**Hand-over note after the customer visit**

The customer's packers lift filled cartons into shipping cases by hand. They want a palletizing robot arm with a vacuum gripper instead. Sales expects 40 a year.

- **Load:** a row of four closed cartons, 60 kg together. Each is 240 mm wide, 300 deep and up to 200 high. They arrive side by side at 242 mm pitch and must be set down level, at least 25 mm apart.
- **Line:** infeed and cases stand one behind the other, straight ahead of the arm. The middle of the row is picked 600 mm ahead of the pedestal's front bolt row and set down up to 1,050 mm ahead. Both places need 500 mm of lift.
- **Rate:** six rows a minute, two shifts a day.
- **Pedestal (existing):** top 450 by 350 mm. Six M16 bolts in two rows of three, at 82 mm pitch, rows 205 mm apart. One 12 mm dowel in line with each row, 140 mm off centre on opposite sides.
- **Room:** 1,400 mm between side fences, centred on the pedestal, and 1,400 mm above the pedestal in every position. The hoist allows 300 kg.
- **Supply:** 400 V, 6.6 kW for the drives, and air at 6 bar. The control cabinet, 7 m away, is a separate job.
- **Surroundings:** dry hall, much carton dust. A fence with a gate switch keeps people out.
- **Faults:** if mains, air or a drive fails, the arm must not sink and the row must stay on. A missing carton must not drop the others. If control is lost, the arm must stop before its links strike each other or the base.
- **Cost:** at most €25,000 to build, without the cabinet.

We are a small plate-machining shop. Our mill holds work up to about 730 mm long, and two fitters assemble everything.

---

### One plane, and how far into it

Infeed and cases lie in line, so the arm needs no turning base. Two links do the work: 585 mm from drive axis to elbow, 715 mm from elbow to wrist. The drive axis lies 325 mm above the pedestal, over its front bolt row.

- Greatest reach: 585 sin 55° + 715 cos 5° = 1,191 mm.
- At 600 mm the wrist travels from about 293 to 1,088 mm high.
- At 1,050 mm it travels from about 230 to 951 mm.

The cup lips hang 290 mm below the wrist.

### Where the motors go, and what keeps cartons level

| Choice | Taken | Alternative | Why it loses |
|---|---|---|---|
| Elbow drive | motor in the base, crank and rod | motor at the elbow | 30 kg of motor and reducer add 30 × 9.81 × 0.479 = 141 N m to the lower arm's drive |
| Levelling | two passive parallelograms, 200 mm offsets | motor at the wrist | a third drive to pay for; each 10 kg there costs 10 × 9.81 × 0.715 = 70 N m |
| Structure | machined plate | castings | patterns and fixtures would be spread over only 40 a year |
| Opening the row | one cylinder, rockers share the gaps | a cylinder per moving module | three strokes and speeds to match |

The cost aim decides the second and third rows. The motors face outward on one line, 2 × (198 + 56 + 240) = 988 mm overall, which is less than the gripper's width. The arm's middle sits 12 mm toward the far side because the crank needs room on the near side.

### Torque for a full row

I allow 44 kg for head and wrist, an estimate to be weighed. With the upper arm level:

- at rest: (60 + 44) × 9.81 × 0.715 = 730 N m, plus about 30 for the links
- lifting at 2 m/s²: 104 × 11.81 × 0.715 = 878 N m, plus the same 30

The lower arm's drive carries about 700 N m at 55° forward. Each axis gets a 3.3 kW servo motor and a 111:1 cycloidal reducer: 11 × 111 × 0.85 = 1,038 N m, rated 1,030, with a 2,600 N m peak. The motor brake holds 13 × 111 = 1,443 N m.

### The rod that pulls the elbow

The crank is 210 mm long. At the widest elbow angle, peak torque puts 2,600 / (0.21 × sin 140°) = 19.3 kN into the drive rod. A pair of 6005 ball bearings holds about 13 kN static, so each drive-rod eye has an NNF 5005 roller bearing (65 kN). The near elbow has a spherical roller bearing (90 kN) and the arm's near foot an NU 1007 (38 kN). The levelling rods carry less and keep paired 6005s.

The rod pulls near the upper arm's near side. A solid torsion beam passes half the lifting moment, up to 1,300 N m, to the far side. The lower arm is a box 246 mm wide, with 20 mm sides and 10 mm webs.

### Holding four cartons, then parting them

Each carton has its own module with eight 42 mm cups: 32 × 47 = 1,504 N in all. Peeling governs. At 2 m/s² fore and aft, with the load's centre 100 mm below the lips and cup rows 66 mm apart, one row carries 589/2 + 60 × 2 × 0.1/0.066 = 476 N. It holds 752 N, a factor of 1.6. The controller therefore limits a full row to 2 m/s².

Three modules slide on two size 20 rails. A 25 × 100 air cylinder moves the last one 90 mm, and rockers keep the three gaps equal, 30 mm wider than closed. Shock absorbers end both strokes. The near module stays fixed, so the row's middle shifts 45 mm as it opens; the customer must confirm that the case positions allow for that.

### When control is lost

One degree past each drive limit, a steel dog or the crank's toe meets a bumper: a polyurethane pad on an aluminium honeycomb that crushes at 24 kN. The worst run-in is estimated at 21 mm of the 25 available, or about 0.5 kJ. Separate buffers meet as the elbow folds or opens too far.

### Pieces, materials and processes

| Pieces | Material | Process, and what it asks |
|---|---|---|
| Floor plate, cheeks, end plates | S235 | milled; each cheek's bore and foot finished in one set-up |
| Motor adapters; crank, hub | C45 | turned then milled; milled from both faces |
| Arm sides, webs, long rods | 6061-T6 | routed plate with round inside corners; seats bored together, on the router where the mill is too short |
| Bell crank, wrist lever and bracket, head block, cross plates | 6061-T6 | milled in the vise |
| Torsion beam | 6061-T6 | sawn strip with one corner bevelled for the buffers, ends milled |
| Pins, shafts, axles | 42CrMo4 | turned |
| Stop blocks; bumper strips | C45; S235 | sawn, drilled |
| Gripper beam, stands, links | 304 | laser cut, folded where needed |
| Vacuum boxes, cup plates | 6061-T6 | milled, anodised |
| Hose inlets | 304 | turned, TIG welded |
| Slide blocks; bushes | phosphor bronze; brass | laser cut, reamed; turned |

Motors, reducers, bearings, rails, cups, ejectors, valves, cylinder and absorbers are bought.

### Air and cables

Motor cables never cross a moving joint. They pass under the cheeks into a terminal box. One 26 mm conduit takes air and a cable for 24 V and signals through the lower arm. One ejector on the beam serves two modules; the other, in the upper arm, serves the far two. Non-return valves hold the vacuum if air fails, for a time to be measured on leaky cartons, and each uncovered cup shuts its own valve.

### Two fitters, no shimming

Pins and dowels set the geometry. The order is floor plate, far cheek and reducer; lower arm; near cheek with crank; end plates and motors; upper arm and elbow shaft; wrist and rods; then the bench-built head. Hoses and cables follow, and gauge pins through the cheeks set the encoder zeros. Motors withdraw outward, cups unscrew, and a crushed bumper unbolts.

### Check against the note

| Target | Verdict |
|---|---|
| 60 kg | met by calculation: 908 of 1,030 N m, grip factor 1.6; the torque left bears 14 kg of carton plates, so the head must be weighed with them |
| 242 mm pitch, 25 mm gaps | met: 242 closed, 32 mm between open cartons |
| Level cartons | met by the linkage: opposite sides are equal, 200 by 585 and 200 by 715 mm; tilt from play and bending to be measured |
| 600 to 1,050 mm, 500 mm lift | met: about 795 and 720 mm of lift |
| Six rows a minute | to be tested; four lifts of 1.0 s, two crossings of 0.95 s and 1 s for gripping and release give 6.9 s |
| Two shifts, dust | to be tested, hoses above all; pivot bearings are sealed; bearing, reducer and fatigue life to be worked out |
| Pedestal | met: bolts and dowels match, foot 396 × 309 mm |
| Width 1,400 mm | met: about 1,190, at most 620 from centre |
| Height 1,400 mm | met: 1,265 at the raised wrist lever |
| 300 kg | not yet shown: an estimated 265 kg and at most 14 for the carton plates come within a tenth of the limit; to be weighed before release |
| 400 V, 6.6 kW, 6 bar | met: a full row rising at 1 m/s takes 104 × 11.81 × 1 = 1.2 kW, plus losses |
| Arm doesn't sink | met: brake 1,443 against about 760 N m |
| Row stays on in any failure | **missed** for a tripped drive: its brake stops the head at about 13 m/s² and throws a full row off inside the fence. Before release, each module must get a height-adjustable plate close before and behind its carton, reaching below the load's centre but not to the carton's foot, to take the fore-and-aft blow. The model doesn't have these plates yet. The customer must first confirm that infeed and cases have room for the plates. Mains, air and drive failure to be tested |
| Missing carton | to be tested |
| Runaway | to be tested; the edges of the holes in the lower arm's stop ear may yield. Their pressure at 24 kN and the elbow buffers' energy must be worked out first, and steel bushes fitted if needed |
| Mill, 730 mm | missed: the lower arm's far side (747 mm), top rod (787) and upper arm's sides (1,006) need the router, whose accuracy must be proved on the bearing seats; the steel rail strips (870) must be drilled in two settings |
| €25,000 | not costed; two drives, passive levelling and plate serve it; to be priced before release |

Two more points stay open. Crank and rods have no guards but the fence: a risk assessment must show whether they need covers. A bumper core must be renewed after a crash; the customer must be asked to stock spares.

design.py (build123d, millimetres) builds the pieces and their assembly, and ends with product, the parts list, where each made piece names the folder of its shop programs. Its other words: bodies: what moves as one, the first standing still; joins: how the copies of a body hold; joints: a tree, each at 0 in the pose drawn; stops: copies that meet at the end of a range; loops: pins that close a linkage; couples: gears, screws, belts and cables; followers: pushed along until they touch; cables: drawn only; order: each copy with the way it comes from, and how far; show: about six seconds of the product at work; stands: false if it is held, hung or bolted down; mounted: what a wall, door or bench holds; yearly: how many are made in a year; spec: the ratings, loads, sizes and flows of such a product; drives: what moves each axis; tools: tool points with their payload; unit: two parts of one bought reducer or screw; tolerances: datums, sizes and fits that matter, by piece. Part 1 of 5:

FILE: design.py
"""Two-axis parallelogram case packer, 60 kg, with a four-module vacuum head."""

import math
from contextlib import contextmanager
from itertools import accumulate

from build123d import *


# Plates lie flat: X forward, Y up, Z toward the near side. In the product the drive shafts run along x, and forward is -y.

# ---- Skeleton
AXIS_H = 325  # floor to both drive axes
LOWER_L, UPPER_L, CRANK_L = 585, 715, 210
LEVEL_L, REAR_ANGLE, FRONT_ANGLE = 200, 140, 42  # short sides of the two levelling parallelograms
LEAN, TILT = 1, 0.7
A1_BACK, A1_FORWARD, A2_UP, A2_DOWN = 30, 55, 15, 55
FOLDED, OPENED = 45, 140  # least and greatest angle between the two arms
OVERRUN = 1  # from each of these six limits to its buffer
ARM_X = 12  # middle of arm and head; the crank takes the room on the near side
GAP = 1  # between links that turn on each other
SLIP = 0.02  # g6 shafts under H7 holes
PILOT_PLAY = 0.05
DOWEL_GRIP = 0.02  # dowels in holes reamed under size
SEAT_GRIP = 0.02  # N7 seats for outer rings
PRESS_GRIP = 0.07  # oversize seats pressed into H7 holes
LEAD = 0.5  # lead-in chamfer
CORNER = 3.5  # least inside corner, and the gap that it leaves at a rebate's end

# ---- Screws: pitch, clearance hole, counterbore, head diameter, key (ISO 261, 273, 4762)
PITCH = {4: 0.7, 5: 0.8, 6: 1, 8: 1.25, 10: 1.5, 12: 1.75}
CLEAR = {4: 4.5, 5: 5.5, 6: 6.6, 8: 9, 10: 11, 12: 13.5}
SINK = {4: 7.5, 5: 9.5, 6: 11, 8: 14, 10: 17.5, 12: 20}
HEAD = {4: 7, 5: 8.5, 6: 10, 8: 13, 10: 16, 12: 18}
KEY = {4: 3, 5: 4, 6: 5, 8: 6, 10: 8, 12: 10}
CSK_D, CSK_KEY = {4: 9.2, 6: 13.7}, {4: 2.5, 6: 4}  # for ISO 10642
G18, G14, G34 = (9.73, 0.907), (13.16, 1.337), (26.44, 1.814)  # ISO 228 pipe threads: diameter, pitch
DOWEL_D, DOWEL_L = 8, 20
LINK_DOWEL, STOP_DOWEL = (12, 24), (16, 32)
DOWEL_HOLE, LINK_DOWEL_HOLE = 8.03, 12.03  # reamed over size, for a sliding fit
DIAMOND, LINK_DIAMOND = (8, 8, 10, 1.6), (12, 10, 14, 2)  # diamond pins: diameter, head, shank, land
DOWEL_SEAT, LINK_DOWEL_SEAT, STOP_DOWEL_SEAT = (round(d - DOWEL_GRIP, 2) for d in (DOWEL_D, LINK_DOWEL[0], STOP_DOWEL[0]))
CLINCH_D = 6.4  # shank of an M5 self-clinching nut

# ---- Base
BASE_X, CHEEK_T = 198, 28
INNER_X = BASE_X - CHEEK_T
FRONT, REAR = 51, -258
LEDGE_H, FLOOR_H, FLOOR_SCREW_H = 15, 37, 26
FLOOR_SCREWS = (22, -103, -228)
FLOOR_DOWEL = -165  # a diamond pin a side sets the cheek fore and aft, and leaves its height and tilt to the ledge
FOOT_BOLTS, FOOT_BOLT_D = [(x, y) for x in (-82, 0, 82) for y in (0, 205)], 17.5  # for M16
FOOT_DOWELS, FOOT_DOWEL_D = [(-140, 0), (140, 205)], 12
JACKS = [(x, y) for x in (-41, 41) for y in (0, 205)]  # M10, for levelling screws
CHANNEL_Y, CHANNEL_W, CHANNEL_H = 43, 36, 16  # motor cables pass under the cheeks
WELL_Y, WELL = 96, (250, 160)
WALL_T, WALL_H, NOTCH_H, WALL_SCREW_H, WALL_SCREW_X = 12, 132, 101, 78, 68
HEAD_R, LUG_R, LUG_H, LUG_HOLE, LUG_PCD = 137, 32, 493, 28, 50
TIE_F, TIE_H, TIE_W, TIE_T, TIE_SCREWS = 43, 192, 54, 20, (-12, 12)
TIE_HOLES = (-100, -80, 128, 148)
SOCKET_H, SOCKET_THREAD, CABLE_GLAND_THREAD, CABLE_GLAND_H = 62, (25, 1.5), (20, 1.5), 27
SOCKET_XS = (-60, -22, -104, -142)  # near power and signal, far power and signal
TERMINAL_AT, TERMINAL_BOX, TERMINAL_WALL, TERMINAL_R = (-82, 72), (170, 76, 46), 8, 12
EARTH_AT = (-50, 92)
SOCKET_BLOCK_AT, SOCKET_BLOCK, SOCKET_BLOCK_SCREWS = (-272, 100), (40, 90, 24), (35, 57)  # for the head's feed
CLAMP_AT = (-84, 145)
ZERO_PIN, CRANK_ZERO, ARM_ZERO = 7, (150, 50), (3, 150)  # a gauge pin through the cheek masters the level crank and the upright arm

# ---- Crash stops. On each base axis a dog on the link strikes a bumper on the cheek. Its pad bears the motor's 18 kN; in a crash its honeycomb core
# crushes at an even 24 kN, for 570 J in 25 mm, and is then renewed. The worst run-in, A1 forward at full speed, load and rated torque, takes 21 mm
STOP_L, STOP_W, STOP_H, STOP_GRIP, STOP_SCREWS = 80, 30, 33, 20, (-28, 28)  # one block serves as dog and as bumper seat
STOP_BRACKET_W = 50  # the tall seat for the crank's toe
BUMPER_T, BUMPER_STRIP, BUMPER_CORE, BUMPER_PAD, BUMPER_SCREWS = 30, 6, 44, 10, (-13, 13)
BUMPER_H = 2 * BUMPER_STRIP + BUMPER_CORE + BUMPER_PAD
DOG_R, BACK_DOG_R, TOE_R, DOG_SETBACK = 144, 246, 232, 10  # set back from the radius, a dog moves square to its bumper at half stroke
CRANK_DOG_ANGLE, FORWARD_DOG_ANGLE, BACK_DOG_ANGLE = 54.5, 93, 6  # from the link's middle line
EAR_W, EAR_RIM, EAR_R, HORN, FAR_WAIST = 70, 2, 6, (-212, 512, 40), (-278, 393, -85)
BUFFER_D, BUFFER_H, BUFFER_DISC, BUFFER_STUD = 50, 38, 3, (10, 16)  # between the arms: two as they fold, one as they open
FOLD_BUFFER_AT, BUFFER_INSET = 95, 27  # down the front web from the elbow, and in from the sides

# ---- Drives; their sizes run outward from the cheek's outer face
CASE_D, CASE_FLANGE_D, CASE_FLANGE_T, CASE_L, CASE_PCD, CASE_SCREWS = 200, 244, 24, 60, 226, 12
OUTPUT_Z, OUTPUT_D, OUTPUT_PCD, OUTPUT_SPREAD, OUTPUT_PILOT = -65, 176, 134, 16, 2
OUTPUT_X = BASE_X + OUTPUT_Z
RATIO, PLANET_R, PINION_D, ECCENTRIC = 111, 44, 25, 1.3
ADAPTER_D, ADAPTER_T, STEP_D, STEP_Z, PAD_W, PAD_D, MOTOR_Z = 256, 38, 190, 39.5, 130, 165, 56
GREASE_R, GREASE_ANGLES, PLUG_THREAD, GREASE_PLUG_L = 86, (90, 30, 240), (8, 1), 8  # DIN 906 taper plugs
CLOCK_R, CLOCK_DEPTH = 47, LINK_DIAMOND[2]  # a diamond pin in the carrier clocks its link, and leaves the centring to the pilot
CASE_RING, INPUT_SEAL = (195, 3), (40, 62, 7)
WEEP_W, WEEP_DEPTH = 6.35, 7  # what passes the input seal runs out under the motor
MOTOR_W, MOTOR_FLAT, MOTOR_L, MOTOR_TAPER, MOTOR_CAP, MOTOR_FLANGE_T = 126, 77, 211, 165, 240, 12
MOTOR_SEAMS = (58, 164)
MOTOR_SPIGOT, MOTOR_PCD, MOTOR_SHAFT, MOTOR_SHAFT_L = 110, 130, 24, 50  # IEC 60072 flange FF130
MOTOR_SOCKETS, SOCKET_Z, SOCKET_OUT, SOCKET_L, M23 = (17, -17), 145, 22, 28, (23, 1)  # power, signal
KEY_W, KEY_H, KEY_L, KEY_Z = 8, 7, 32, -26  # DIN 6885

# ---- Bearings: bore, outside, width, inner ring's outside (ISO 15), and nuts: thread, outside, height, face (DIN 981 with a locking insert)
B6005, B6205, B6208, B6908 = (25, 47, 12, 32), (25, 52, 15, 33.6), (40, 80, 18, 53), (40, 62, 12, 47)
B5005, B1007, B2208 = (25, 47, 30, 34), (35, 62, 14, 42), (40, 80, 28, 47)  # rollers, 65, 38 and 90 kN static, for the 20 kN that peak torque puts into drive rod, foot bar and near elbow
KMK5, KMK7, FINE = (25, 38, 9, 32), (35, 52, 9, 45), 1.5
THREAD_L, RELIEF_W, RELIEF_DEPTH = 13, 3, 1.2

# ---- Rod pivots
EYE_R, EYE_T, LIP, CAP_L, CAP_PCD, END_PLAY, OIL_HOLE = 36, 28, 2, 30, 60, 0.2, 3.5
DRIVE_EYE_T, DRIVE_ROD_T, EYE_RING_T = 34, 19, 4  # the shank lies in line with the bearings
CRANK_PIN_SEAT, CRANK_PIN_HEAD_D, CRANK_PIN_HEAD_T, CRANK_PIN_PCD, PIN_BOSS_R = 48, 80, 6, 63, 46  # the seat takes the shear, and the screwed flange the tipping
TAIL_PIN_L, TAIL_BAR_D, TAIL_BAR_THREAD_L, TOMMY_HOLE = 80, 40, 17, 8.5  # pin and bar span both sides of the upper arm
PIN_D, PIN_HEAD_D, PIN_HEAD_T, PIN_GRIP, PIN_L, SPANNER_HOLE, SPANNER_PCD = 25, 40, 4, 12, 50, 4, 32
ROD_W, ROD_T, ROD_RIM, ROD_RECESS, ROD_BLEND = 34, 17, 5, 3, 20
ROD_BOW, BOW_AT, BOW_R = 49, 145, 200
CAP_ANGLES = {"anchor": 120, "rear rod": 30, "top rod": (-18, 32), "drive rod": (0, 0)}

# ---- Crank and lower arm
CRANK_T, CRANK_R, CRANK_SINK = 18, 94, 8
FOOT_SEAT, COVER_D, COVER_T, COVER_SINK, COVER_PCD = 12, 88, 6, 1, 76  # the foot bearing stands out of its seat, and centres its cover
FOOT_SEAL, FOOT_FLOAT = (50, 58, 4), 1
LOWER_HALF, SIDE_T, FOOT_R, TOP_R = 123, 20, 98, 64
RIM_W, POCKET_T, POCKET_ENDS, POCKET_R, POCKET_BLEND = 30, 6, (103, 60), 9, 2.3
WEB_T, WEB_FROM, WEB_L, WEB_SCREWS = 10, 32, 543, (46, 80, 243, 277, 440, 474)
FRONT_DOWELS, REAR_DOWELS, WEB_SLOT = (457,), (63, 457), (11, 8.1)  # dowels in the sides and slots in the webs set the arm's width; the foot bar lines the sides up along it
WINDOW_W, WINDOW_L, WINDOWS = 96, 194, (144, 417)
SIGHT_HOLE = (201, -10)
WEB_CLIP_AT = 30  # up the rear web, inside: a clip holds the conduit in the arm's middle, clear of the ear and its dog
TOOLING_HOLES = [(-50, 0), (540, 28)]  # screws through them hold the near side while its seats are bored
NEAR_FOOT_R, NEAR_FOOT_STEP = 70, 9  # the near side has no reducer to cover
GROUP_ANGLE = -141  # first group of carrier screws, from the lower arm's middle line
HUB_R, HUB_T, HUB_BOSS_D, HUB_L, HUB_PILOT_D, HUB_PILOT_L, HUB_BORE_L = 80, 10, 55, 24, 40, 3, 20
HUB_NOSE_D, HUB_NOSE_L = 32, 10
NIPPLE_R, NIPPLE_ANGLES, HUB_PLUG_R, HUB_PLUG_ANGLE, HUB_HOLE, SET_SCREW_Z = 38, (-98, -73), 58, 60, 10.5, 17
BAR_D, BAR_HOLES, BAR_HOLE = 25, (153, 166), 4
BAR_SEAT_D, BAR_COLLAR_D, BAR_NIPPLE_AT, GREASE_WAY = 45, FOOT_SEAL[0], 34, 6

# ---- Upper arm, elbow and wrist
UPPER_HALF, UPPER_T, TAIL_R, ELBOW_R, WRIST_R = 145, 16, 35, 44, 46
CROSS_W, CROSS_T, CROSS_SLOT, CROSS_SCREWS = 65, 16, (220, 38), (-20, 20)
CROSS_L = 2 * (UPPER_HALF - UPPER_T)
CROSS_PLATES = {"elbow": (102, 52, 0), "ejector": (350, 48, 0), "wrist": (624, 10, 90)}  # along, above, turned
SHAFT_D, SHAFT_HEAD_D, SHAFT_THREAD_L, TUBE_D, TUBE_BORE, SPACER_SINK, ELBOW_FLOAT = 40, 52, 13, 50, 40.3, 3, 0.8
ELBOW_RING_D, ELBOW_RING_T, ELBOW_RING_PCD = 104, 8, 92
TORSION_S, TORSION_H = (114, 245), (-14, 40)  # section of the beam that takes half the lifting moment to the far side
TORSION_SCREWS, TORSION_DOWELS = [(163, 25), (180, -1), (216, -2), (216, 28)], [(140, 27), (234, 13)]  # a round dowel, and a diamond pin
LEVER_T, BELL_RECESS, BELL_HUB_D, BELL_STEP_F = 22, 5, 84, 13
ELBOW_CAP_L, ELBOW_CAP_PCD = 44, 73
WRIST_CAP_D, WRIST_CAP_L, WRIST_CAP_PCD = 98, 17, 84
WRIST_FLOAT = 0.5  # the far bearing slides so far each way in its bracket, and the near one locates the head
AXLE_FLANGE_D, AXLE_FLANGE_T, AXLE_COLLAR_D, AXLE_COLLAR_T, AXLE_L = 58, 20, 30, 8, 45
WRIST_BAR_D, WRIST_BAR_IN, AXLE_SET_SCREW_Z = 20, 20, -14
BLOCK_W, BLOCK_T, BLOCK_REBATE, BLOCK_END_SCREWS = 118, 20, 2, (-37, 0, 37)
BLOCK_RELIEF = (28, 16, 6)
BLOCK_SCREWS = [(x, y) for x in (-107, 0, 107) for y in (-45, 45)]
BLOCK_DOWELS, BLOCK_DOWEL_HOLE, BEAM_DOWEL_HOLE = [(-107, 0), (107, 0)], 8.1, 8.3
BACKING, BACKING_Y, BACKING_SCREWS = (240, 130, 10), 10, [(-60, 67), (60, 67)]

# ---- Head; heights run from the beam's top
BEAM_DROP = 79  # wrist axis to the beam's top
BEAM_L, BEAM_W, BEAM_H, BEAM_T, BEAM_R, BEAM_LIP = 1010, 212, 88, 3.04, 3.5, 38
BEAM_BREAK = 0.25  # on its cut ends, lips and vents, brushed
VENT_D, VENT_PITCH, VENT_ROWS = 32, 58, ((15, -30), (16, -59))
STAY_X, STAY_Z, STAY_AF, STUD_Z = 488, -30, 13, -76
GROMMET_AT, GROMMET_D = (70, -80), 24
RAIL_Y, RAIL_X, RAIL_L, RAIL_W, RAIL_H, RAIL_PITCH, RAIL_HOLES, RAIL_SINK = 84, 100, 800, 20, 17.5, 60, 13, 8.5  # profile rail, size 20
GUIDE_H, CARRIAGE_W, CARRIAGE_L, CARRIAGE_BODY_L, CARRIAGE_HOLES = 30, 44, 77.5, 50.5, (36, 32)
STRIP_W, STRIP_T, STRIP_ENDS = 16, 8, (-395, 475)
FIXED_L, FIXED_SCREWS = 80, (-20, 20)
MODULE_X, MODULE_PITCH, MODULES, SPREAD = -381, 242, 4, 30
MOUNT_X, MOUNT_L, MOUNT_W, MOUNT_T, MOUNT_SINK = 22, 86, 214, 13, 6
BOX_L, BOX_W, BOX_H, ROOF_T, CHAMBER = 241, 120, 40, 11, (202, 100)
SEAM_W, SEAM_DEPTH, SEAM_H = 0.8, 0.5, 2  # fine lines round the foot of a module, and across its sides
HOSE_NOTCH = (8, 12, 11)  # under the hose: length and width of its floor, depth
SLOT_Y, SLOT_NECK, SLOT_W, SLOT_LIP, SLOT_DEPTH, SLOT_SCREW_X = 45, 6.35, 12, 2.5, 8, 30
PORT_Z = -18
CUP_PLATE_L, CUP_PLATE_T, GASKET_T, GASKET_GAP = 221, 11, 1, 0.8
CUP_PLATE_SCREWS = [(x, y) for x in (-90, 0, 90) for y in (-55, 55)]
CUP_ROWS, CUP_PITCH, CUP_D, STEM_H, CUP_H = 66, MODULE_PITCH / 4, 42, 12, 28
RISER_X, RISER_BORE, RISER_THREAD = -68, 17, (24, 1.5)
RISER_FOOT, RISER_NUT, RISER_RING, RISER_GROOVE = 20, (32, 7), (24, 1.5), (28, 1.1)  # a bulkhead joint in the box's roof
LOW_RISER = {"d": 30, "h": 54, "bore_h": 33, "tail_z": 17, "switch_z": 42, "switch_seat": 12}
TALL_RISER = {"d": 36, "h": 64, "bore_h": 59, "tail_z": 47, "switch_z": 21, "switch_seat": 15.5}  # lifts the hose over the next module's mount
SKEW_RISER = {**TALL_RISER, "h": 75, "bore_h": 70, "tail_z": 58, "switch_z": 32}  # lifts module 3's hose over the rail strip, and its switch over the drag link
TAIL_D, TAIL_SEAT, TAIL_L, BARB_L = 22, 6, 66, 28
SKEW_RISER_X, INLET_SKEW, SHORT_TAIL_L = -40, 40, 44  # module 3 lies close to its vent: its inlet stands back and points to the rear, so that the hose takes up the spread in one wide arch
LINK_X, LINK_Y, LINK_W, LINK_FOOT, LINK_T, LINK_SCREWS = 35, 29, 18, 12, 3.04, (-5.5, 5.5)
LINK_HEAD, LINK_SLOT, SLIDER_W, SLIDER_T, SLIDER_BORE = (22, 24), (10.2, 16), 10, 4.76, 6.03
ROCKER_R, ROCKER_W, ROCKER_T, ROCKER_BORE, ROCKER_Z, ROCKER_PIN = 31, 18, 4.76, 10, 5, (6, 10)
TRAVEL = (MODULES - 1) * SPREAD
RAM_X, RAM_Z, RAM_STROKE, RAM_NOSE = 318, -39, 100, (22, 1.5)  # ISO 6432 cylinder, 25 bore, whose piston stops short of both ends
ABSORBER_THREAD, ABSORBER_L, ABSORBER_STROKE, ABSORBER_NUT = (20, 1.5), 76, 12, (24, 6)  # a shock absorber ends the spread each way
ABSORBER_Y, ABSORBER_BOSS_R, ABSORBER_OUT = 40, 16, 22  # beside the cylinder; how far the one in the fork stands out of its near face
BRACKET_W, BRACKET_T, BRACKET_SCREWS = 44, 12, (-12, 46)
SPREAD_STOP_T, SPREAD_STOP_SCREWS = 10, (-10, 10)
HANGER_L, HANGER_T, HANGER_ROWS = 40, 12, (6, 34)  # the foot by which bracket and stop hang from the beam
FORK_W, FORK_T, FORK_THIN, FORK_SCREWS = 72, 20, 10, (-30, -10, 10, 30)
STAND_XS, STAND_W, STAND_H, STAND_T, STAND_R = (-254, 218), 62, 35, 2.28, 2.5
STAND_TOE, STAND_LEG, STAND_HEEL = -92, -63, -27
STAND_TOE_SCREWS, STAND_HEEL_SCREW = [(-22, -82), (22, -82)], (-7, -18)
EJECTOR, EJECTOR_Y, EJECTOR_PORTS, EJECTOR_PORT_Z = (58, 195, 45), 20, (-10, 50), 21
EJECTOR_SCREWS = [(x, y) for x in (-24, 24) for y in (-28, 28)]
EXHAUSTS = [(-9, 12), (-9, 32)]
AIR_INLETS = [(8, 13), (8, 31)]  # for the nozzles and for blow-off
ARM_EJECTOR_X = 10  # from the arm's middle
CONDUIT_D, CONDUIT_OFF, CONDUIT_RISE, CONDUIT_CLIP_AT, GLAND_L = 26, 23, 14.7, (260, 33), 20
VALVES = (58, 130, 42)
HOSE_BORE, HOSE_D, HOSE_RIB_D, HOSE_RIB_PITCH, BARB_HEX_H = 25, 29.5, 32, 9.5, 12

UP, DOWN = (Align.CENTER, Align.CENTER, Align.MIN), (Align.CENTER, Align.CENTER, Align.MAX)


# ======================================================================== drawing helpers
def polar(r, angle, centre=(0, 0)):
    return (centre[0] + r * math.cos(math.radians(angle)), centre[1] + r * math.sin(math.radians(angle)))


def circle_of(pcd, count, first=0, centre=(0, 0)):
    return [polar(pcd / 2, first + 360 * k / count, centre) for k in range(count)]


def grid(dx, dy, centre=(0, 0)):
    return [(centre[0] + a * dx / 2, centre[1] + b * dy / 2) for a in (-1, 1) for b in (-1, 1)]


def belt(*wheels):
    """The face inside a belt laid anticlockwise round wheels (x, y, r): r is negative in a hollow, and 0 at a sharp corner."""
    runs = []
    for (x0, y0, r0), (x1, y1, r1) in zip(wheels, wheels[1:] + wheels[:1]):
        heading = math.atan2(y1 - y0, x1 - x0) - math.asin(round((r1 - r0) / math.hypot(x1 - x0, y1 - y0), 12))
        way, out = Vector(math.cos(heading), math.sin(heading)), Vector(math.sin(heading), -math.cos(heading))
        runs.append((Vector(x0, y0) + out * r0, Vector(x1, y1) + out * r1, way, r1))
    edges = []
    for (start, end, way, r), following in zip(runs, runs[1:] + runs[:1]):
        if (end - start).length > 1e-4:
            edges.append(Edge.make_line(start, end))
        if r:
            edges.append(Edge.make_tangent_arc(end, way, following[0]))
    return Face(Wire(edges))


def blend(a, b, r):
    """The wheel of radius r that touches wheels a and b, for belt()."""
    span, near, far = math.hypot(b[0] - a[0], b[1] - a[1]), abs(r - a[2]), abs(r - b[2])
    swing = math.acos((near ** 2 + span ** 2 - far ** 2) / (2 * near * span))
    return (*polar(near, math.degrees(math.atan2(b[1] - a[1], b[0] - a[0]) + math.copysign(swing, r)), a), r)


def rounded(*corners):
    """Wheels for belt() from a polygon's corners: (x, y), or (x, y, radius)."""
    wheels = []
    for before, corner, after in zip(corners[-1:] + corners[:-1], corners, corners[1:] + corners[:1]):
        p, r = Vector(*corner[:2]), corner[2] if len(corner) > 2 else 0
        a, b = (Vector(*before[:2]) - p).normalized(), (Vector(*after[:2]) - p).normalized()
        centre = p + (a + b) * (r / a.cross(b).length) if r else p
        wheels.append((centre.X, centre.Y, math.copysign(r, b.cross(a).Z)))
    return wheels


def half_section(*corners):
    """Half the section of a turned piece, from corners (radius, z), or (radius, z, chamfer)."""
    points = []
    for before, corner, after in zip(corners[-1:] + corners[:-1], corners, corners[1:] + corners[:1]):
        p = Vector(corner[0], 0, corner[1])
        points += [p + (Vector(q[0], 0, q[1]) - p).normalized() * corner[2] for q in (before, after)] if len(corner) > 2 else [p]
    return Face(Wire.make_polygon(points))


def on_top(z, points=((0, 0),)):
    return [Pos(x, y, z) for x, y in points]


def beneath(z, points=((0, 0),)):
    return [Pos(x, y, z) * Rot(180, 0, 0) for x, y in points]


def facing(way, *points):
    return [Plane(origin=p, z_dir=way).location for p in points]


def hole(places, *steps, lead=0):
    """A stepped hole at each place: (diameter, depth) for each step, widest first, with a chamfer at its mouth."""
    with Locations(*places):
        for d, depth in steps:
            Cylinder(d / 2, depth, align=DOWN, mode=Mode.SUBTRACT)
        if lead:
            Cone(steps[0][0] / 2, steps[0][0] / 2 + lead, lead, align=DOWN, mode=Mode.SUBTRACT)


def tapped(places, size, depth):
    """A blind thread; the tap drill goes three pitches deeper."""
    hole(places, (size, depth), (round(size - PITCH[size] + 0.01, 1), depth + 3 * PITCH[size]))


def sunk(places, size, through, depth=None):
    """Clearance and counterbore for a socket cap screw."""
    hole(places, (SINK[size], depth or size + 0.5), (CLEAR[size], through))


def countersunk(places, size, through):
    hole(places, (CLEAR[size], through), lead=(CSK_D[size] - CLEAR[size]) / 2)


def seat_d(bearing):
    return round(bearing[1] - SEAT_GRIP, 2)


def bearing_seat(places, bearing, thickness):
    """A seat that leaves a lip for the outer ring at the plate's other face."""
    hole(places, (seat_d(bearing), thickness - LIP), (bearing[1] - 6, thickness), lead=LEAD)


def pin_seat(places, thickness):
    """Room for a rod pin's head, and its reamed seat."""
    hole(places, (PIN_HEAD_D + 1, thickness - PIN_GRIP), (PIN_D, thickness))


def carrier_screws(first=0):
    return [polar(OUTPUT_PCD / 2, first + group + step) for group in (0, 120, 240) for step in (-OUTPUT_SPREAD, 0, OUTPUT_SPREAD)]


def stop_holes(place, w=STOP_W, through=None):
    """Two threads and a dowel's hole in the plate under a stop block."""
    threads = [place * Pos(x, w / 2, 0) for x in STOP_SCREWS]
    if through:
        hole(threads, (12, through))
    else:
        tapped(threads, 12, 19)
    hole([place * Pos(0, w / 2, 0)], (STOP_DOWEL[0], through or STOP_DOWEL[1] / 2 + 1))


# ======================================================================== places that follow from the skeleton: (forward, up)
SHOULDER = (0, AXIS_H)
ELBOW = polar(LOWER_L, 90 - LEAN, SHOULDER)
WRIST = polar(UPPER_L, TILT, ELBOW)
CRANK_PIN, TAIL_PIN = polar(-CRANK_L, TILT, SHOULDER), polar(-CRANK_L, TILT, ELBOW)
REAR_ARM, FRONT_ARM = polar(LEVEL_L, REAR_ANGLE), polar(LEVEL_L, FRONT_ANGLE)
ANCHOR, BELL_REAR = polar(LEVEL_L, REAR_ANGLE, SHOULDER), polar(LEVEL_L, REAR_ANGLE, ELBOW)
BELL_FRONT, LEVER_TOP = polar(LEVEL_L, FRONT_ANGLE, ELBOW), polar(LEVEL_L, FRONT_ANGLE, WRIST)

TAPER = math.degrees(math.asin((FOOT_R - TOP_R) / LOWER_L))  # of each edge of the lower arm


def dog(r, angle, way):
    """A stop block's place on its link, which runs anticlockwise (1) or clockwise (-1) into the bumper."""
    return Rot(0, 0, angle) * Pos(r, -way * DOG_SETBACK, 0) * Rot(0, 0, 90 + 90 * way)


def bumper_seat(striker, link_angle):
    """The place on the cheek of the block whose bumper the striker meets at this angle of its link."""
    return Pos(*SHOULDER, 0) * Rot(0, 0, link_angle) * striker * Pos(0, -BUMPER_H, 0) * Rot(0, 0, 180)


HANGING = Rot(0, 180, 0)  # a block under its plate
CRANK_DOG, CRANK_TOE = dog(DOG_R, CRANK_DOG_ANGLE, -1), Pos(TOE_R, PIN_BOSS_R, 0) * Rot(0, 0, 180)
FORWARD_DOG, BACK_DOG = dog(DOG_R, FORWARD_DOG_ANGLE, -1), dog(BACK_DOG_R, BACK_DOG_ANGLE, 1)
DOWN_STOP, UP_STOP = bumper_seat(CRANK_DOG, 180 - A2_DOWN - OVERRUN) * HANGING, bumper_seat(CRANK_TOE, 180 + A2_UP + OVERRUN) * HANGING
ARM_STOPS = [Pos(0, 0, CHEEK_T) * bumper_seat(*meeting) for meeting in ((FORWARD_DOG, 90 - A1_FORWARD - OVERRUN), (BACK_DOG, 90 + A1_BACK + OVERRUN))]
ARM_DOGS = [FORWARD_DOG * HANGING, BACK_DOG * HANGING]
STOP_GAP = INNER_X - OUTPUT_X - OUTPUT_PILOT  # between a cheek and its link
NIPPLES = [polar(NIPPLE_R, angle) for angle in NIPPLE_ANGLES]


# ======================================================================== base
def make_floor_plate():
    with BuildPart() as plate:
        with Locations((0, -(FRONT + REAR) / 2, 0)):
            Box(2 * BASE_X, FRONT - REAR, LEDGE_H, align=UP)
            Box(2 * INNER_X, FRONT - REAR - 2 * WALL_T, FLOOR_H, align=UP)
        with BuildSketch():
            with Locations((0, WELL_Y)):
                RectangleRounded(*WELL, 20)
        extrude(amount=FLOOR_H, mode=Mode.SUBTRACT)
        with Locations((0, CHANNEL_Y, 0)):
            Box(2 * BASE_X, CHANNEL_W, CHANNEL_H, align=UP, mode=Mode.SUBTRACT)
        hole(on_top(FLOOR_H, FOOT_BOLTS), (FOOT_BOLT_D, FLOOR_H))
        hole(on_top(FLOOR_H, FOOT_DOWELS), (FOOT_DOWEL_D, FLOOR_H))
        hole(on_top(FLOOR_H, JACKS), (10, FLOOR_H))
        for hand in (-1, 1):
            tapped(facing((hand, 0, 0), *[(hand * INNER_X, -f, FLOOR_SCREW_H) for f in FLOOR_SCREWS]), 8, 18)
            hole(facing((hand, 0, 0), (hand * INNER_X, -FLOOR_DOWEL, FLOOR_SCREW_H)), (DOWEL_SEAT, DIAMOND[2]))
        for y, way in ((WALL_T - FRONT, -1), (-REAR - WALL_T, 1)):
            tapped(facing((0, way, 0), (-WALL_SCREW_X, y, FLOOR_SCREW_H), (WALL_SCREW_X, y, FLOOR_SCREW_H)), 8, 19)
    return plate.part


def cheek_outline(*neck):
    """neck: the wheels between the lifting lug and the back."""
    foot = rounded((REAR, NOTCH_H), (REAR + WALL_T, NOTCH_H, CORNER), (REAR + WALL_T, LEDGE_H), (FRONT - WALL_T, LEDGE_H), (FRONT - WALL_T, NOTCH_H, CORNER), (FRONT, NOTCH_H))
    head, lug_root, back = (*SHOULDER, HEAD_R), (56, 461, -8), (REAR + 300, 145, 300)
    outline = belt(*foot, blend(foot[-1], head, -210), head, lug_root, (0, LUG_H, LUG_R), *neck, back)
    return outline.fillet_2d(LEAD, [outline.vertices().sort_by_distance((f, NOTCH_H))[0] for f in (FRONT, REAR)])


CHEEK_SCREWS = [(f, FLOOR_SCREW_H) for f in FLOOR_SCREWS] + [(TIE_F + f, TIE_H) for f in TIE_SCREWS]
CASE_HOLES = circle_of(CASE_PCD, CASE_SCREWS, 0, SHOULDER)


def cheek_holes(outside, inside):
    """What both cheeks have; outside and inside give places on their two faces."""
    sunk(outside(CHEEK_SCREWS), 8, CHEEK_T, 9)
    hole(inside([(FLOOR_DOWEL, FLOOR_SCREW_H)]), (DOWEL_HOLE, DIAMOND[1] + 0.5), lead=LEAD)
    hole(outside([(0, LUG_H)]), (LUG_HOLE, CHEEK_T))
    tapped(outside([CLAMP_AT]), 5, 10)
    for f, way in ((FRONT - WALL_T, 1), (REAR + WALL_T, -1)):
        tapped(facing((way, 0, 0), (f, WALL_SCREW_H, CHEEK_T / 2)), 8, 19)


def make_near_cheek():
    with BuildPart() as cheek:
        saddle, slope, waist = (-48, 482, -10), (-64, 571, -100), (-265, 400, -85)
        extrude(cheek_outline(saddle, slope, (*ANCHOR, EYE_R), waist), CHEEK_T, dir=(0, 0, 1))
        cheek_holes(lambda points: on_top(CHEEK_T, points), lambda points: beneath(0, points))
        tapped(on_top(CHEEK_T, circle_of(LUG_PCD, 6, 0, (0, LUG_H))), 5, 10)
        hole(on_top(CHEEK_T, [SHOULDER]), (CASE_D, CHEEK_T), lead=LEAD)
        hole(on_top(CHEEK_T, CASE_HOLES), (10, CHEEK_T))
        bearing_seat(on_top(CHEEK_T, [ANCHOR]), B6005, CHEEK_T)
        tapped(on_top(CHEEK_T, circle_of(CAP_PCD, 2, CAP_ANGLES["anchor"], ANCHOR)), 4, 12)
        stop_holes(DOWN_STOP)
        stop_holes(UP_STOP, STOP_BRACKET_W)
        hole(beneath(0, [(-CRANK_ZERO[0], AXIS_H - CRANK_ZERO[1])]), (ZERO_PIN, CHEEK_T))
    return cheek.part


def make_far_cheek():
    with BuildPart() as cheek:
        extrude(cheek_outline(HORN, FAR_WAIST), CHEEK_T, dir=(0, 0, 1))
        cheek_holes(lambda points: beneath(0, points), lambda points: on_top(CHEEK_T, points))
        hole(beneath(0, [SHOULDER]), (CASE_D, CHEEK_T), lead=LEAD)
        hole(beneath(0, CASE_HOLES), (10, CHEEK_T))
        for place in ARM_STOPS:
            stop_holes(place)
        hole(beneath(0, [(-ARM_ZERO[1], AXIS_H + ARM_ZERO[0])]), (ZERO_PIN, CHEEK_T))
        tapped(beneath(0, [(SOCKET_BLOCK_AT[0] + f, SOCKET_BLOCK_AT[1]) for f in SOCKET_BLOCK_SCREWS]), 4, 12)
    return cheek.part


WALL_SCREWS = [(hand * x, h) for hand in (-1, 1) for x, h in ((WALL_SCREW_X, FLOOR_SCREW_H), (BASE_X - CHEEK_T / 2, WALL_SCREW_H))]


def wall_plate():
    ear, neck = NOTCH_H - CORNER, INNER_X - 0.2
    extrude(belt(*rounded((-BASE_X, LEDGE_H), (BASE_X, LEDGE_H), (BASE_X, ear), (neck, ear, CORNER), (neck, WALL_H), (-neck, WALL_H), (-neck, ear, CORNER), (-BASE_X, ear))), WALL_T, dir=(0, 0, 1))
    sunk(on_top(WALL_T, WALL_SCREWS), 8, WALL_T, 8)


def make_front_plate():
    with BuildPart() as plate:
        wall_plate()
    return plate.part


TERMINAL_CENTRE, TERMINAL_ROOM = (-TERMINAL_AT[0], TERMINAL_AT[1]), [size - 2 * TERMINAL_WALL for size in TERMINAL_BOX[:2]]
TERMINAL_SCREWS, SOCKET_HOLES = grid(TERMINAL_BOX[0] - 12, TERMINAL_BOX[1] - 12, TERMINAL_CENTRE), [(-x, SOCKET_H) for x in SOCKET_XS]


def make_rear_plate():
    with BuildPart() as plate:
        wall_plate()
        hole(on_top(WALL_T, SOCKET_HOLES), (CABLE_GLAND_THREAD[0], WALL_T))
        hole(on_top(WALL_T, TERMINAL_SCREWS), (4, WALL_T))
        hole(on_top(WALL_T, [(-EARTH_AT[0], EARTH_AT[1])]), (6, WALL_T))
    return plate.part


def make_terminal_box():  # shuts in the backs of the motors' sockets and the earth screw
    w, h, depth = TERMINAL_BOX
    with BuildPart() as box:
        with BuildSketch():
            with Locations(TERMINAL_CENTRE):
                RectangleRounded(w, h, 6)
        extrude(amount=depth)
        with BuildSketch():
            with Locations(TERMINAL_CENTRE):
                RectangleRounded(*TERMINAL_ROOM, TERMINAL_R)
        extrude(amount=depth - WALL_T, mode=Mode.SUBTRACT)
        hole(on_top(depth, SOCKET_HOLES), (SOCKET_THREAD[0], WALL_T))
        sunk(on_top(depth, TERMINAL_SCREWS), 4, depth)
    return box.part


def make_terminal_gasket():
    with BuildPart() as gasket:
        with BuildSketch():
            with Locations(TERMINAL_CENTRE):
                RectangleRounded(*TERMINAL_BOX[:2], 4)
                RectangleRounded(*TERMINAL_ROOM, TERMINAL_R, mode=Mode.SUBTRACT)
        extrude(amount=GASKET_T)
        hole(on_top(GASKET_T, TERMINAL_SCREWS), (CLEAR[4], GASKET_T))
    return gasket.part


BLOCK_BUMPER_Z, BRACKET_BUMPER_Z = STOP_GAP / 2, STOP_GAP + CRANK_T / 2
STOP_SIZES = {"Stop block": (STOP_W, STOP_H, BLOCK_BUMPER_Z), "Stop bracket": (STOP_BRACKET_W, BRACKET_BUMPER_Z + BUMPER_T / 2, BRACKET_BUMPER_Z)}


def stop_body(w, h, bumper_z):
    """The blow comes on the face y = 0. The dowel takes the shear, and the screws the tipping."""
    Box(STOP_L, w, h, align=(Align.CENTER, Align.MIN, Align.MIN))
    sunk(on_top(h, [(x, w / 2) for x in STOP_SCREWS]), 12, h, h - STOP_GRIP)
    hole(on_top(h, [(0, w / 2)]), (STOP_DOWEL_SEAT, h))
    sunk(facing((0, 1, 0), *[(x, w, bumper_z) for x in BUMPER_SCREWS]), 5, w)


def make_stop_block():
    with BuildPart() as block:
        stop_body(*STOP_SIZES["Stop block"])
    return block.part


def make_stop_bracket():
    with BuildPart() as bracket:
        stop_body(*STOP_SIZES["Stop bracket"])
    return bracket.part


def make_bumper_strip():  # one on each end of the core
    with BuildPart() as strip:
        Box(STOP_L, BUMPER_T, BUMPER_STRIP, align=UP)
        hole(beneath(0, [(x, 0) for x in BUMPER_SCREWS]), (5, BUMPER_STRIP))
    return strip.part


SOCKET_BLOCK_HOLES = facing((1, 0, 0), *[(SOCKET_BLOCK[0] / 2, y, -SOCKET_BLOCK[2] / 2) for y in SOCKET_BLOCK_SCREWS])


def make_socket_block():
    w, l, h = SOCKET_BLOCK
    with BuildPart() as block:
        with Locations((0, (l - w) / 2, 0)):
            Box(w, l, h, align=DOWN)
        hole(on_top(0), (SOCKET_THREAD[0], h))
        hole(SOCKET_BLOCK_HOLES, (CLEAR[4], w))
    return block.part


def make_cross_tie():
    with BuildPart() as tie:
        Box(2 * INNER_X, TIE_W, TIE_T)
        for hand in (-1, 1):
            tapped(facing((hand, 0, 0), *[(hand * INNER_X, y, 0) for y in TIE_SCREWS]), 8, 18)
        hole(on_top(TIE_T / 2, [(x, 0) for x in TIE_HOLES]), (6, TIE_T))
    return tie.part


# ======================================================================== drives
MOTOR_SCREWS = circle_of(MOTOR_PCD, 4, 45)
GREASE_PLUGS = [polar(GREASE_R, a) for a in GREASE_ANGLES]
CASE_RING_Z, GREASE_ROOM_Z = CASE_FLANGE_T + 2.3, CASE_FLANGE_T + 6


def make_motor_adapter():
    recess, ring, seal, spigot = (CASE_FLANGE_D + PILOT_PLAY) / 2, CASE_RING[0] / 2 + CASE_RING[1], INPUT_SEAL[1] / 2, MOTOR_SPIGOT / 2
    mouth = ADAPTER_T + INPUT_SEAL[2] + 2
    with BuildPart() as adapter:
        revolve(half_section((recess, 0.5, LEAD), (ADAPTER_D / 2, 0.5, LEAD), (ADAPTER_D / 2, ADAPTER_T, 1), (STEP_D / 2, ADAPTER_T), (STEP_D / 2, STEP_Z, LEAD), (PAD_D / 2, STEP_Z),
                             (PAD_D / 2, MOTOR_Z), (spigot, MOTOR_Z, 0.3), (spigot, MOTOR_Z - 4), (seal + 2, MOTOR_Z - 4), (seal + 2, mouth),
                             (seal, mouth, 1), (seal, ADAPTER_T), (22, ADAPTER_T), (22, GREASE_ROOM_Z), (92, GREASE_ROOM_Z), (92, CASE_RING_Z), (ring, CASE_RING_Z),
                             (ring, CASE_FLANGE_T), (recess, CASE_FLANGE_T)), Axis.Z)
        with BuildSketch(Plane.XY.offset(STEP_Z)):  # square pad for the motor
            Circle(STEP_D / 2)
            Rectangle(PAD_W, PAD_W, mode=Mode.SUBTRACT)
        extrude(amount=MOTOR_Z - STEP_Z, mode=Mode.SUBTRACT)
        hole(on_top(ADAPTER_T, circle_of(CASE_PCD, CASE_SCREWS)), (CLEAR[10], ADAPTER_T - CASE_FLANGE_T))
        hole(on_top(STEP_Z, GREASE_PLUGS), (PLUG_THREAD[0], STEP_Z - GREASE_ROOM_Z))
        with Locations((0, -PAD_W / 2, MOTOR_Z)):
            Box(WEEP_W, PAD_W, WEEP_DEPTH, align=DOWN, mode=Mode.SUBTRACT)
        tapped(on_top(MOTOR_Z, MOTOR_SCREWS), 8, 16)
    return adapter.part


def make_reducer_case():  # its pin ring's teeth are left off
    body, flange, seat = (CASE_D - PILOT_PLAY) / 2, CASE_FLANGE_D / 2, OUTPUT_D / 2
    with BuildPart() as case:
        revolve(half_section((96, -CASE_L), (body, -CASE_L, 1), (body, 0), (flange, 0, LEAD), (flange, CASE_FLANGE_T, LEAD), (seat, CASE_FLANGE_T), (seat, 2), (82, 2), (82, -32),
                             (seat, -32), (seat, -49), (96, -49)), Axis.Z)
        hole(on_top(CASE_FLANGE_T, circle_of(CASE_PCD, CASE_SCREWS)), (CLEAR[10], CASE_FLANGE_T))
    return case.part


PLANETS, PILLARS = circle_of(2 * PLANET_R, 3, 60), circle_of(104, 3)


def make_reducer_carrier():
    with BuildPart() as carrier:
        revolve(half_section((22, OUTPUT_Z), ((OUTPUT_D - PILOT_PLAY) / 2, OUTPUT_Z, LEAD), ((OUTPUT_D - PILOT_PLAY) / 2, -50), (80, -50), (80, -48), (75, -48), (75, -32), (22, -32)), Axis.Z)
        with Locations(*on_top(-32, PILLARS)):
            Cylinder(15, 34, align=UP)
        revolve(half_section((22, 2), (75, 2), (75, 18), (80, 18), (80, CASE_FLANGE_T), (22, CASE_FLANGE_T)), Axis.Z)
        hole(beneath(OUTPUT_Z, PLANETS), (66, 13), (26, 85))
        hole(beneath(OUTPUT_Z, carrier_screws()), (10, 21))
        hole(beneath(OUTPUT_Z, [(CLOCK_R, 0)]), (LINK_DOWEL_SEAT, CLOCK_DEPTH))
    return carrier.part


def make_reducer_crankshaft():  # its spur gear is drawn at the pitch circle
    with BuildPart() as shaft:
        with Locations((0, 0, OUTPUT_Z + 3)):
            Cylinder(PLANET_R - PINION_D / 2 - 0.1, 8, align=UP)
            Cylinder(13, 80, align=UP)
        with Locations((ECCENTRIC, 0, -31), (-ECCENTRIC, 0, -14)):
            Cylinder(15, 15, align=UP)
    return shaft.part


def make_reducer_disc():
    with BuildPart() as disc:
        with BuildSketch():
            Circle(80)
            with PolarLocations(81.5, 39):
                Circle(4, mode=Mode.SUBTRACT)
            Circle(24, mode=Mode.SUBTRACT)
            with Locations(*PLANETS):
                Circle(15, mode=Mode.SUBTRACT)
            with Locations(*PILLARS):
                Circle(17, mode=Mode.SUBTRACT)
        extrude(amount=15)
    return disc.part


def ring(bore, outside, length, lead=0.3, bore_lead=True):
    inner = [lead] if bore_lead else []
    with BuildPart() as piece:
        revolve(half_section((bore / 2, 0, *inner), (outside / 2, 0, lead), (outside / 2, length, lead), (bore / 2, length, *inner)), Axis.Z)
    return piece.part


def lip_seal(bore, outside, width, wall=2):
    r, rim = bore / 2, outside / 2
    with BuildPart() as seal:
        revolve(half_section((r, 0), (rim, 0, LEAD), (rim, width), (rim - wall, width), (rim - wall, wall), (r + wall, wall), (r + wall, width - 1), (r, width - 1)), Axis.Z)
    return seal.part


def make_reducer_main_bearing():
    return ring(150, OUTPUT_D - 0.1, 16)


def make_reducer_seal():
    return lip_seal(OUTPUT_D - PILOT_PLAY, 192, 9)


def make_input_seal():
    return lip_seal(*INPUT_SEAL)


def make_reducer_input_gear():  # drawn at the pitch circle
    floor = MOTOR_Z - MOTOR_SHAFT_L
    with BuildPart() as gear:
        revolve(half_section((0, OUTPUT_Z + 3), (PINION_D / 2, OUTPUT_Z + 3, LEAD), (PINION_D / 2, -6), (INPUT_SEAL[0] / 2, 0), (INPUT_SEAL[0] / 2, 50, LEAD), (MOTOR_SHAFT / 2, 50, LEAD), (MOTOR_SHAFT / 2, floor), (0, floor)), Axis.Z)
        with Locations((0, MOTOR_SHAFT / 2, 50)):
            Box(KEY_W, 6.6, 42, align=DOWN, mode=Mode.SUBTRACT)
        sunk(beneath(OUTPUT_Z + 3), 8, 70, 8)
    return gear.part


def motor_section(width, flat, z):
    """The housing's section: a square whose corners are hollowed for the flange screws."""
    w, f = width / 2, flat / 2
    quarter = [(w, -f), (w, f), (f, f, 7)]
    corners = [(*polar(math.hypot(x, y), math.degrees(math.atan2(y, x)) + turn), *r) for turn in (0, 90, 180, 270) for x, y, *r in quarter]
    return belt(*rounded(*corners)).moved(Pos(0, 0, z))


RECEPTACLES = beneath(SOCKET_Z - SOCKET_L, [(-MOTOR_W / 2 - SOCKET_OUT, y) for y in MOTOR_SOCKETS])

def make_motor_housing():
    with BuildPart() as housing:
        with BuildSketch():
            Rectangle(MOTOR_W, MOTOR_W)
            Circle(78, mode=Mode.INTERSECT)
        extrude(amount=MOTOR_FLANGE_T)
        extrude(motor_section(MOTOR_W, MOTOR_FLAT, MOTOR_FLANGE_T), MOTOR_TAPER - MOTOR_FLANGE_T, dir=(0, 0, 1))
        loft([motor_section(MOTOR_W - less, MOTOR_FLAT - less / 4, z) for less, z in ((0, MOTOR_TAPER), (5, 190), (16, MOTOR_L))])
        revolve(half_section((0, MOTOR_L), (47, MOTOR_L), (47, MOTOR_L + 2), (44.5, MOTOR_L + 2), (44.5, MOTOR_L + 1), (43, MOTOR_L + 1), (43, MOTOR_L + 3), (38, MOTOR_L + 3),
                             (35, MOTOR_CAP, 2), (0, MOTOR_CAP)), Axis.Z)  # encoder cap, on a grooved foot
        with BuildSketch(Plane.XY.offset(MOTOR_L + 3)):  # its two flats, and the flutes for its screws
            with Locations((0, -40), (0, 40)):
                Rectangle(60, 13)
            with PolarLocations(41, 4, 45):
                Circle(7)
        extrude(amount=MOTOR_CAP, mode=Mode.SUBTRACT)
        with BuildSketch(Plane.XY.offset(MOTOR_L + 3)):  # the screws' heads
            with PolarLocations(38.5, 4, 45):
                Circle(2.75)
                RegularPolygon(1.4, 6, mode=Mode.SUBTRACT)
        extrude(amount=2.5)
        for z in MOTOR_SEAMS:  # seams of the end shields
            extrude(motor_section(MOTOR_W + 2, MOTOR_FLAT + 2, z) - motor_section(MOTOR_W - 1, MOTOR_FLAT - 1, z), 0.8, dir=(0, 0, 1), mode=Mode.SUBTRACT)
        with Locations(*on_top(MOTOR_SEAMS[0], grid(MOTOR_W, MOTOR_FLAT))):  # notches in the front shield
            Box(8, 10, 8, align=DOWN, mode=Mode.SUBTRACT)
        Cylinder((MOTOR_SPIGOT - PILOT_PLAY) / 2, 3.5, align=DOWN)
        hole(on_top(MOTOR_FLANGE_T, MOTOR_SCREWS), (CLEAR[8], MOTOR_FLANGE_T))
        for y in MOTOR_SOCKETS:  # angled M23 receptacles, swivelled toward the flange
            with Locations(*facing((-1, 0, 0), (-MOTOR_W / 2, y, SOCKET_Z))):
                Box(28, 28, 6, align=UP)
                Cylinder(13, SOCKET_OUT + 14, align=UP)
        with Locations(*RECEPTACLES):
            Cylinder(M23[0] / 2, SOCKET_L, align=DOWN)
        revolve(half_section((0, -4), (15.05, -4), (15.05, 18), (53, 18), (53, 160), (41, 160), (41, 196), (15.05, 196), (15.05, 210), (26, 210), (26, 234), (0, 234)), Axis.Z, mode=Mode.SUBTRACT)
    return housing.part


def make_motor_stator():
    with BuildPart() as stator:
        revolve(half_section((36, 22, 3), (49, 22, 3), (49, 34), (53, 34), (53, 144), (49, 144), (49, 156, 3), (36, 156, 3), (36, 144), (33, 144), (33, 34), (36, 34)), Axis.Z)
    return stator.part


def make_motor_rotor():
    with BuildPart() as rotor:
        revolve(half_section((0, -MOTOR_SHAFT_L), (MOTOR_SHAFT / 2, -MOTOR_SHAFT_L, 1), (MOTOR_SHAFT / 2, 0), (15, 0), (15, 18.1), (18, 18.1), (18, 34), (32.3, 34), (32.3, 144), (18, 144), (18, 163.9),
                             (15, 163.9), (15, 209), (5, 209), (5, 226), (0, 226)), Axis.Z)
        with BuildSketch(Plane.XZ.offset(-MOTOR_SHAFT / 2)):
            with Locations((0, KEY_Z)):
                SlotOverall(KEY_L, KEY_W, rotation=90)
        extrude(amount=4, mode=Mode.SUBTRACT)
        hole(beneath(-MOTOR_SHAFT_L), (8, 23))
    return rotor.part


def make_motor_brake():
    return ring(30.2, 82, 32)


def make_motor_encoder():
    return ring(10.2, 52, 20)


def make_motor_key():
    with BuildPart() as key:
        with BuildSketch(Plane.XZ.offset(4 - MOTOR_SHAFT / 2)):
            with Locations((0, KEY_Z)):
                SlotOverall(KEY_L, KEY_W, rotation=90)
        extrude(amount=-KEY_H)
    return key.part


# ======================================================================== crank and lower arm
COVER_SCREWS, CRANK_PIN_SCREWS = circle_of(COVER_PCD, 3, 60), circle_of(CRANK_PIN_PCD, 8, 22.5)
CRANK_PIN_PLACE = beneath(CRANK_T - CRANK_PIN_HEAD_T, [(CRANK_L, 0)])[0]


def make_crank():
    tip, back = DOG_R + STOP_L / 2 + EAR_RIM, DOG_SETBACK + STOP_W + EAR_RIM
    root = math.sqrt((CRANK_R + POCKET_R) ** 2 - (back + POCKET_R) ** 2)
    leg = [(*polar(v, CRANK_DOG_ANGLE + 90, polar(u, CRANK_DOG_ANGLE)), r) for u, v, r in ((tip - EAR_R, DOG_SETBACK, EAR_R), (tip - EAR_R, back - EAR_R, EAR_R), (root, back + POCKET_R, -POCKET_R))]
    toe = [(TOE_R + STOP_L / 2, PIN_BOSS_R - EAR_R, EAR_R), (TOE_R - STOP_L / 2 - EAR_R, PIN_BOSS_R + POCKET_R, -POCKET_R)]
    with BuildPart() as crank:
        extrude(belt((0, 0, CRANK_R), (CRANK_L, 0, PIN_BOSS_R), *toe, *leg), CRANK_T, dir=(0, 0, 1))
        hole(on_top(CRANK_T), (OUTPUT_D, OUTPUT_PILOT), lead=LEAD)
        hole(on_top(CRANK_T - OUTPUT_PILOT, [(CLOCK_R, 0)]), (LINK_DOWEL_HOLE, LINK_DIAMOND[1] + 1))
        sunk(beneath(0, carrier_screws()), 10, CRANK_T, CRANK_SINK)
        hole(beneath(0), (COVER_D + 1, COVER_SINK))
        hole(beneath(COVER_SINK), (seat_d(B1007), FOOT_SEAT), (B1007[1] - 6, FOOT_SEAT + FOOT_FLOAT), lead=LEAD)
        tapped(beneath(COVER_SINK, COVER_SCREWS), 4, 8)
        hole(on_top(CRANK_T, [(CRANK_L, 0)]), (CRANK_PIN_HEAD_D + 1, CRANK_PIN_HEAD_T), (CRANK_PIN_SEAT, CRANK_T))
        hole([CRANK_PIN_PLACE * place for place in beneath(0, CRANK_PIN_SCREWS)], (6, CRANK_T - CRANK_PIN_HEAD_T))
        stop_holes(Pos(0, 0, CRANK_T) * CRANK_DOG, through=CRANK_T)
        hole(on_top(CRANK_T, [CRANK_ZERO]), (ZERO_PIN, CRANK_T))
    return crank.part


CRANK_PIN_COLLAR = CRANK_T - CRANK_PIN_HEAD_T + GAP + LIP
CRANK_PIN_L = CRANK_PIN_COLLAR + B5005[2] + KMK5[2] + 2


def make_crank_pin():
    head, seat, grip, collar, r = CRANK_PIN_HEAD_D / 2, (CRANK_PIN_SEAT + PRESS_GRIP) / 2, CRANK_T - CRANK_PIN_HEAD_T, B5005[3] / 2, (PIN_D - SLIP) / 2
    with BuildPart() as pin:
        revolve(half_section((0, -CRANK_PIN_HEAD_T), (head, -CRANK_PIN_HEAD_T, LEAD), (head, 0, 0.3), (seat, 0), (seat, grip, 1), (collar, grip), (collar, CRANK_PIN_COLLAR, 0.3),
                             (r, CRANK_PIN_COLLAR), (r, CRANK_PIN_L, 1), (0, CRANK_PIN_L)), Axis.Z)
        countersunk(beneath(-CRANK_PIN_HEAD_T, CRANK_PIN_SCREWS), 6, CRANK_PIN_HEAD_T)
    return pin.part


FOOT_PROUD = B1007[2] - FOOT_SEAT


def make_bearing_cover():  # holds the foot bearing's outer ring, and its seal
    bore, pilot = FOOT_SEAL[1] / 2, B1007[1] / 2 + PILOT_PLAY
    with BuildPart() as cover:
        revolve(half_section((bore, FOOT_PROUD), (pilot, FOOT_PROUD), (pilot, 0, 0.3), (COVER_D / 2, 0, 0.3), (COVER_D / 2, COVER_T, LEAD), (bore, COVER_T, LEAD)), Axis.Z)
        countersunk(on_top(COVER_T, COVER_SCREWS), 4, COVER_T)
    return cover.part


def make_foot_seal():
    return lip_seal(*FOOT_SEAL, wall=1.2)


def web_seat(hand, z=0):
    """The floor of a side plate's rebate: X up the arm from the web's lower end, Z out of the front (-1) or rear (1) edge."""
    out, along = polar(1, hand * (90 - TAPER)), polar(1, -hand * TAPER)
    return Plane(origin=Vector(*out) * (FOOT_R - WEB_T) + Vector(*along) * WEB_FROM + Vector(0, 0, z), x_dir=(*along, 0), z_dir=(*out, 0)).location


def lower_side(land=None):
    """land: where along the arm its pockets are bridged for a stop block."""
    extrude(belt((0, 0, FOOT_R), (LOWER_L, 0, TOP_R)), SIDE_T, dir=(0, 0, 1))
    for hand, dowelled in ((-1, FRONT_DOWELS), (1, REAR_DOWELS)):
        rebate = belt(*rounded((-CORNER, 0, CORNER), (WEB_L + CORNER, 0, CORNER), (WEB_L + CORNER, 2 * WEB_T), (-CORNER, 2 * WEB_T)))
        extrude(rebate.moved(web_seat(hand, SIDE_T / 2) * Rot(90, 0, 0)), SIDE_T, both=True, mode=Mode.SUBTRACT)
        tapped([web_seat(hand, SIDE_T / 2) * Pos(s, 0, 0) for s in WEB_SCREWS], 6, 14)
        hole([web_seat(hand, SIDE_T / 2) * Pos(s, 0, 0) for s in dowelled], (DOWEL_SEAT, DOWEL_L / 2 + 3))
    pocket = belt((0, 0, FOOT_R - RIM_W), (LOWER_L, 0, TOP_R - RIM_W))
    pocket = (pocket - Face(Wire.make_circle(POCKET_ENDS[0])) - Face(Wire.make_circle(POCKET_ENDS[1])).moved(Pos(LOWER_L, 0))).face()
    if land:
        pocket -= Face.make_rect(STOP_L + 2 * POCKET_R, 2 * FOOT_R).moved(Pos(land, 0))
    for bay in pocket.faces():
        bay = bay.fillet_2d(POCKET_R, [v for v in bay.vertices() if abs(v.Y) > 1])
        for z in (0, SIDE_T - POCKET_T):
            extrude(bay.moved(Pos(0, 0, z)), POCKET_T, dir=(0, 0, 1), mode=Mode.SUBTRACT)
    fillet(faces().filter_by(Plane.XY).filter_by_position(Axis.Z, POCKET_T, SIDE_T - POCKET_T).edges(), POCKET_BLEND)


ELBOW_PROUD, ELBOW_RING_SCREWS = (B2208[2] - SIDE_T) / 2, circle_of(ELBOW_RING_PCD, 4, 45)  # the near elbow bearing stands out of both faces


def make_lower_arm_near_side():
    with BuildPart() as side:
        lower_side()
        with BuildSketch() as waste:
            with Locations((NEAR_FOOT_STEP, 0)):
                Rectangle(2 * FOOT_R, 3 * FOOT_R, align=(Align.MAX, Align.CENTER))
            Circle(NEAR_FOOT_R, mode=Mode.SUBTRACT)
            fillet(waste.vertices().filter_by(lambda v: v.X > 0 and abs(v.Y) < FOOT_R), POCKET_R)
        extrude(amount=SIDE_T, mode=Mode.SUBTRACT)
        hole(on_top(SIDE_T, [(LOWER_L, 0)]), (seat_d(B2208), SIDE_T), lead=LEAD)
        tapped([Pos(LOWER_L, 0) * place for place in beneath(0, ELBOW_RING_SCREWS)], 4, 10)
        hole(on_top(SIDE_T), (BAR_SEAT_D, SIDE_T), lead=LEAD)
        hole(on_top(SIDE_T, [SIGHT_HOLE]), (8.5, SIDE_T))
        hole(on_top(SIDE_T, TOOLING_HOLES), (CLEAR[6], SIDE_T))
    return side.part


def make_elbow_ring():  # the near bearing stops on the tube, clear of this ring's shoulder; its lip carries the tube until the shaft is in
    r, room, shoulder, lip, depth = ELBOW_RING_D / 2, B2208[1] / 2 + 0.2, B2208[1] / 2 - 3, (TUBE_D + 1) / 2, ELBOW_PROUD + ELBOW_FLOAT
    with BuildPart() as piece:
        revolve(half_section((room, 0, LEAD), (r, 0, LEAD), (r, ELBOW_RING_T, LEAD), (lip, ELBOW_RING_T, LEAD), (lip, depth + 0.7), (shoulder, depth + 0.7), (shoulder, depth), (room, depth)), Axis.Z)
        hole(on_top(ELBOW_RING_T, ELBOW_RING_SCREWS), (CLEAR[4], ELBOW_RING_T))
    return piece.part


HUB_PLUG = on_top(SIDE_T, [polar(HUB_PLUG_R, GROUP_ANGLE + HUB_PLUG_ANGLE)])


def make_lower_arm_far_side():
    tip, back = DOG_R + STOP_L / 2 + EAR_RIM, DOG_SETBACK + STOP_W + EAR_RIM
    with BuildPart() as side:
        lower_side(BACK_DOG_R)
        with BuildSketch():  # ear for the forward dog
            with Locations(Rot(0, 0, FORWARD_DOG_ANGLE) * Pos(tip / 2, back - EAR_W / 2)):
                RectangleRounded(tip, EAR_W, EAR_R)
        extrude(amount=SIDE_T)
        fillet(side.edges(Select.NEW).filter_by(Axis.Z), EAR_R)
        hole(beneath(0, [(LOWER_L, 0)]), (seat_d(B6208), B6208[2]), (B6208[1] - 6, B6208[2] + 0.4), (TUBE_D + 1, SIDE_T), lead=LEAD)  # behind the shoulder, a lip for the tube
        hole(beneath(0), (OUTPUT_D, OUTPUT_PILOT), lead=LEAD)
        hole(on_top(SIDE_T), (HUB_PILOT_D, SIDE_T), lead=LEAD)
        hole(on_top(SIDE_T, carrier_screws(GROUP_ANGLE)), (CLEAR[10], SIDE_T))
        hole(on_top(SIDE_T, [polar(CLOCK_R, GROUP_ANGLE)]), (LINK_DOWEL_HOLE, SIDE_T))
        hole(on_top(SIDE_T, [polar(NIPPLE_R, GROUP_ANGLE + angle) for angle in NIPPLE_ANGLES]), (CLEAR[5], SIDE_T))
        hole(HUB_PLUG, (PLUG_THREAD[0], SIDE_T))
        hole(on_top(SIDE_T, [ARM_ZERO]), (ZERO_PIN, SIDE_T))
        for place in ARM_DOGS:
            stop_holes(place, through=SIDE_T)
    return side.part


def over_sides(along):
    return [(s, hand * (LOWER_HALF - SIDE_T / 2)) for s in along for hand in (-1, 1)]


WEB_HOLES = over_sides(WEB_SCREWS)
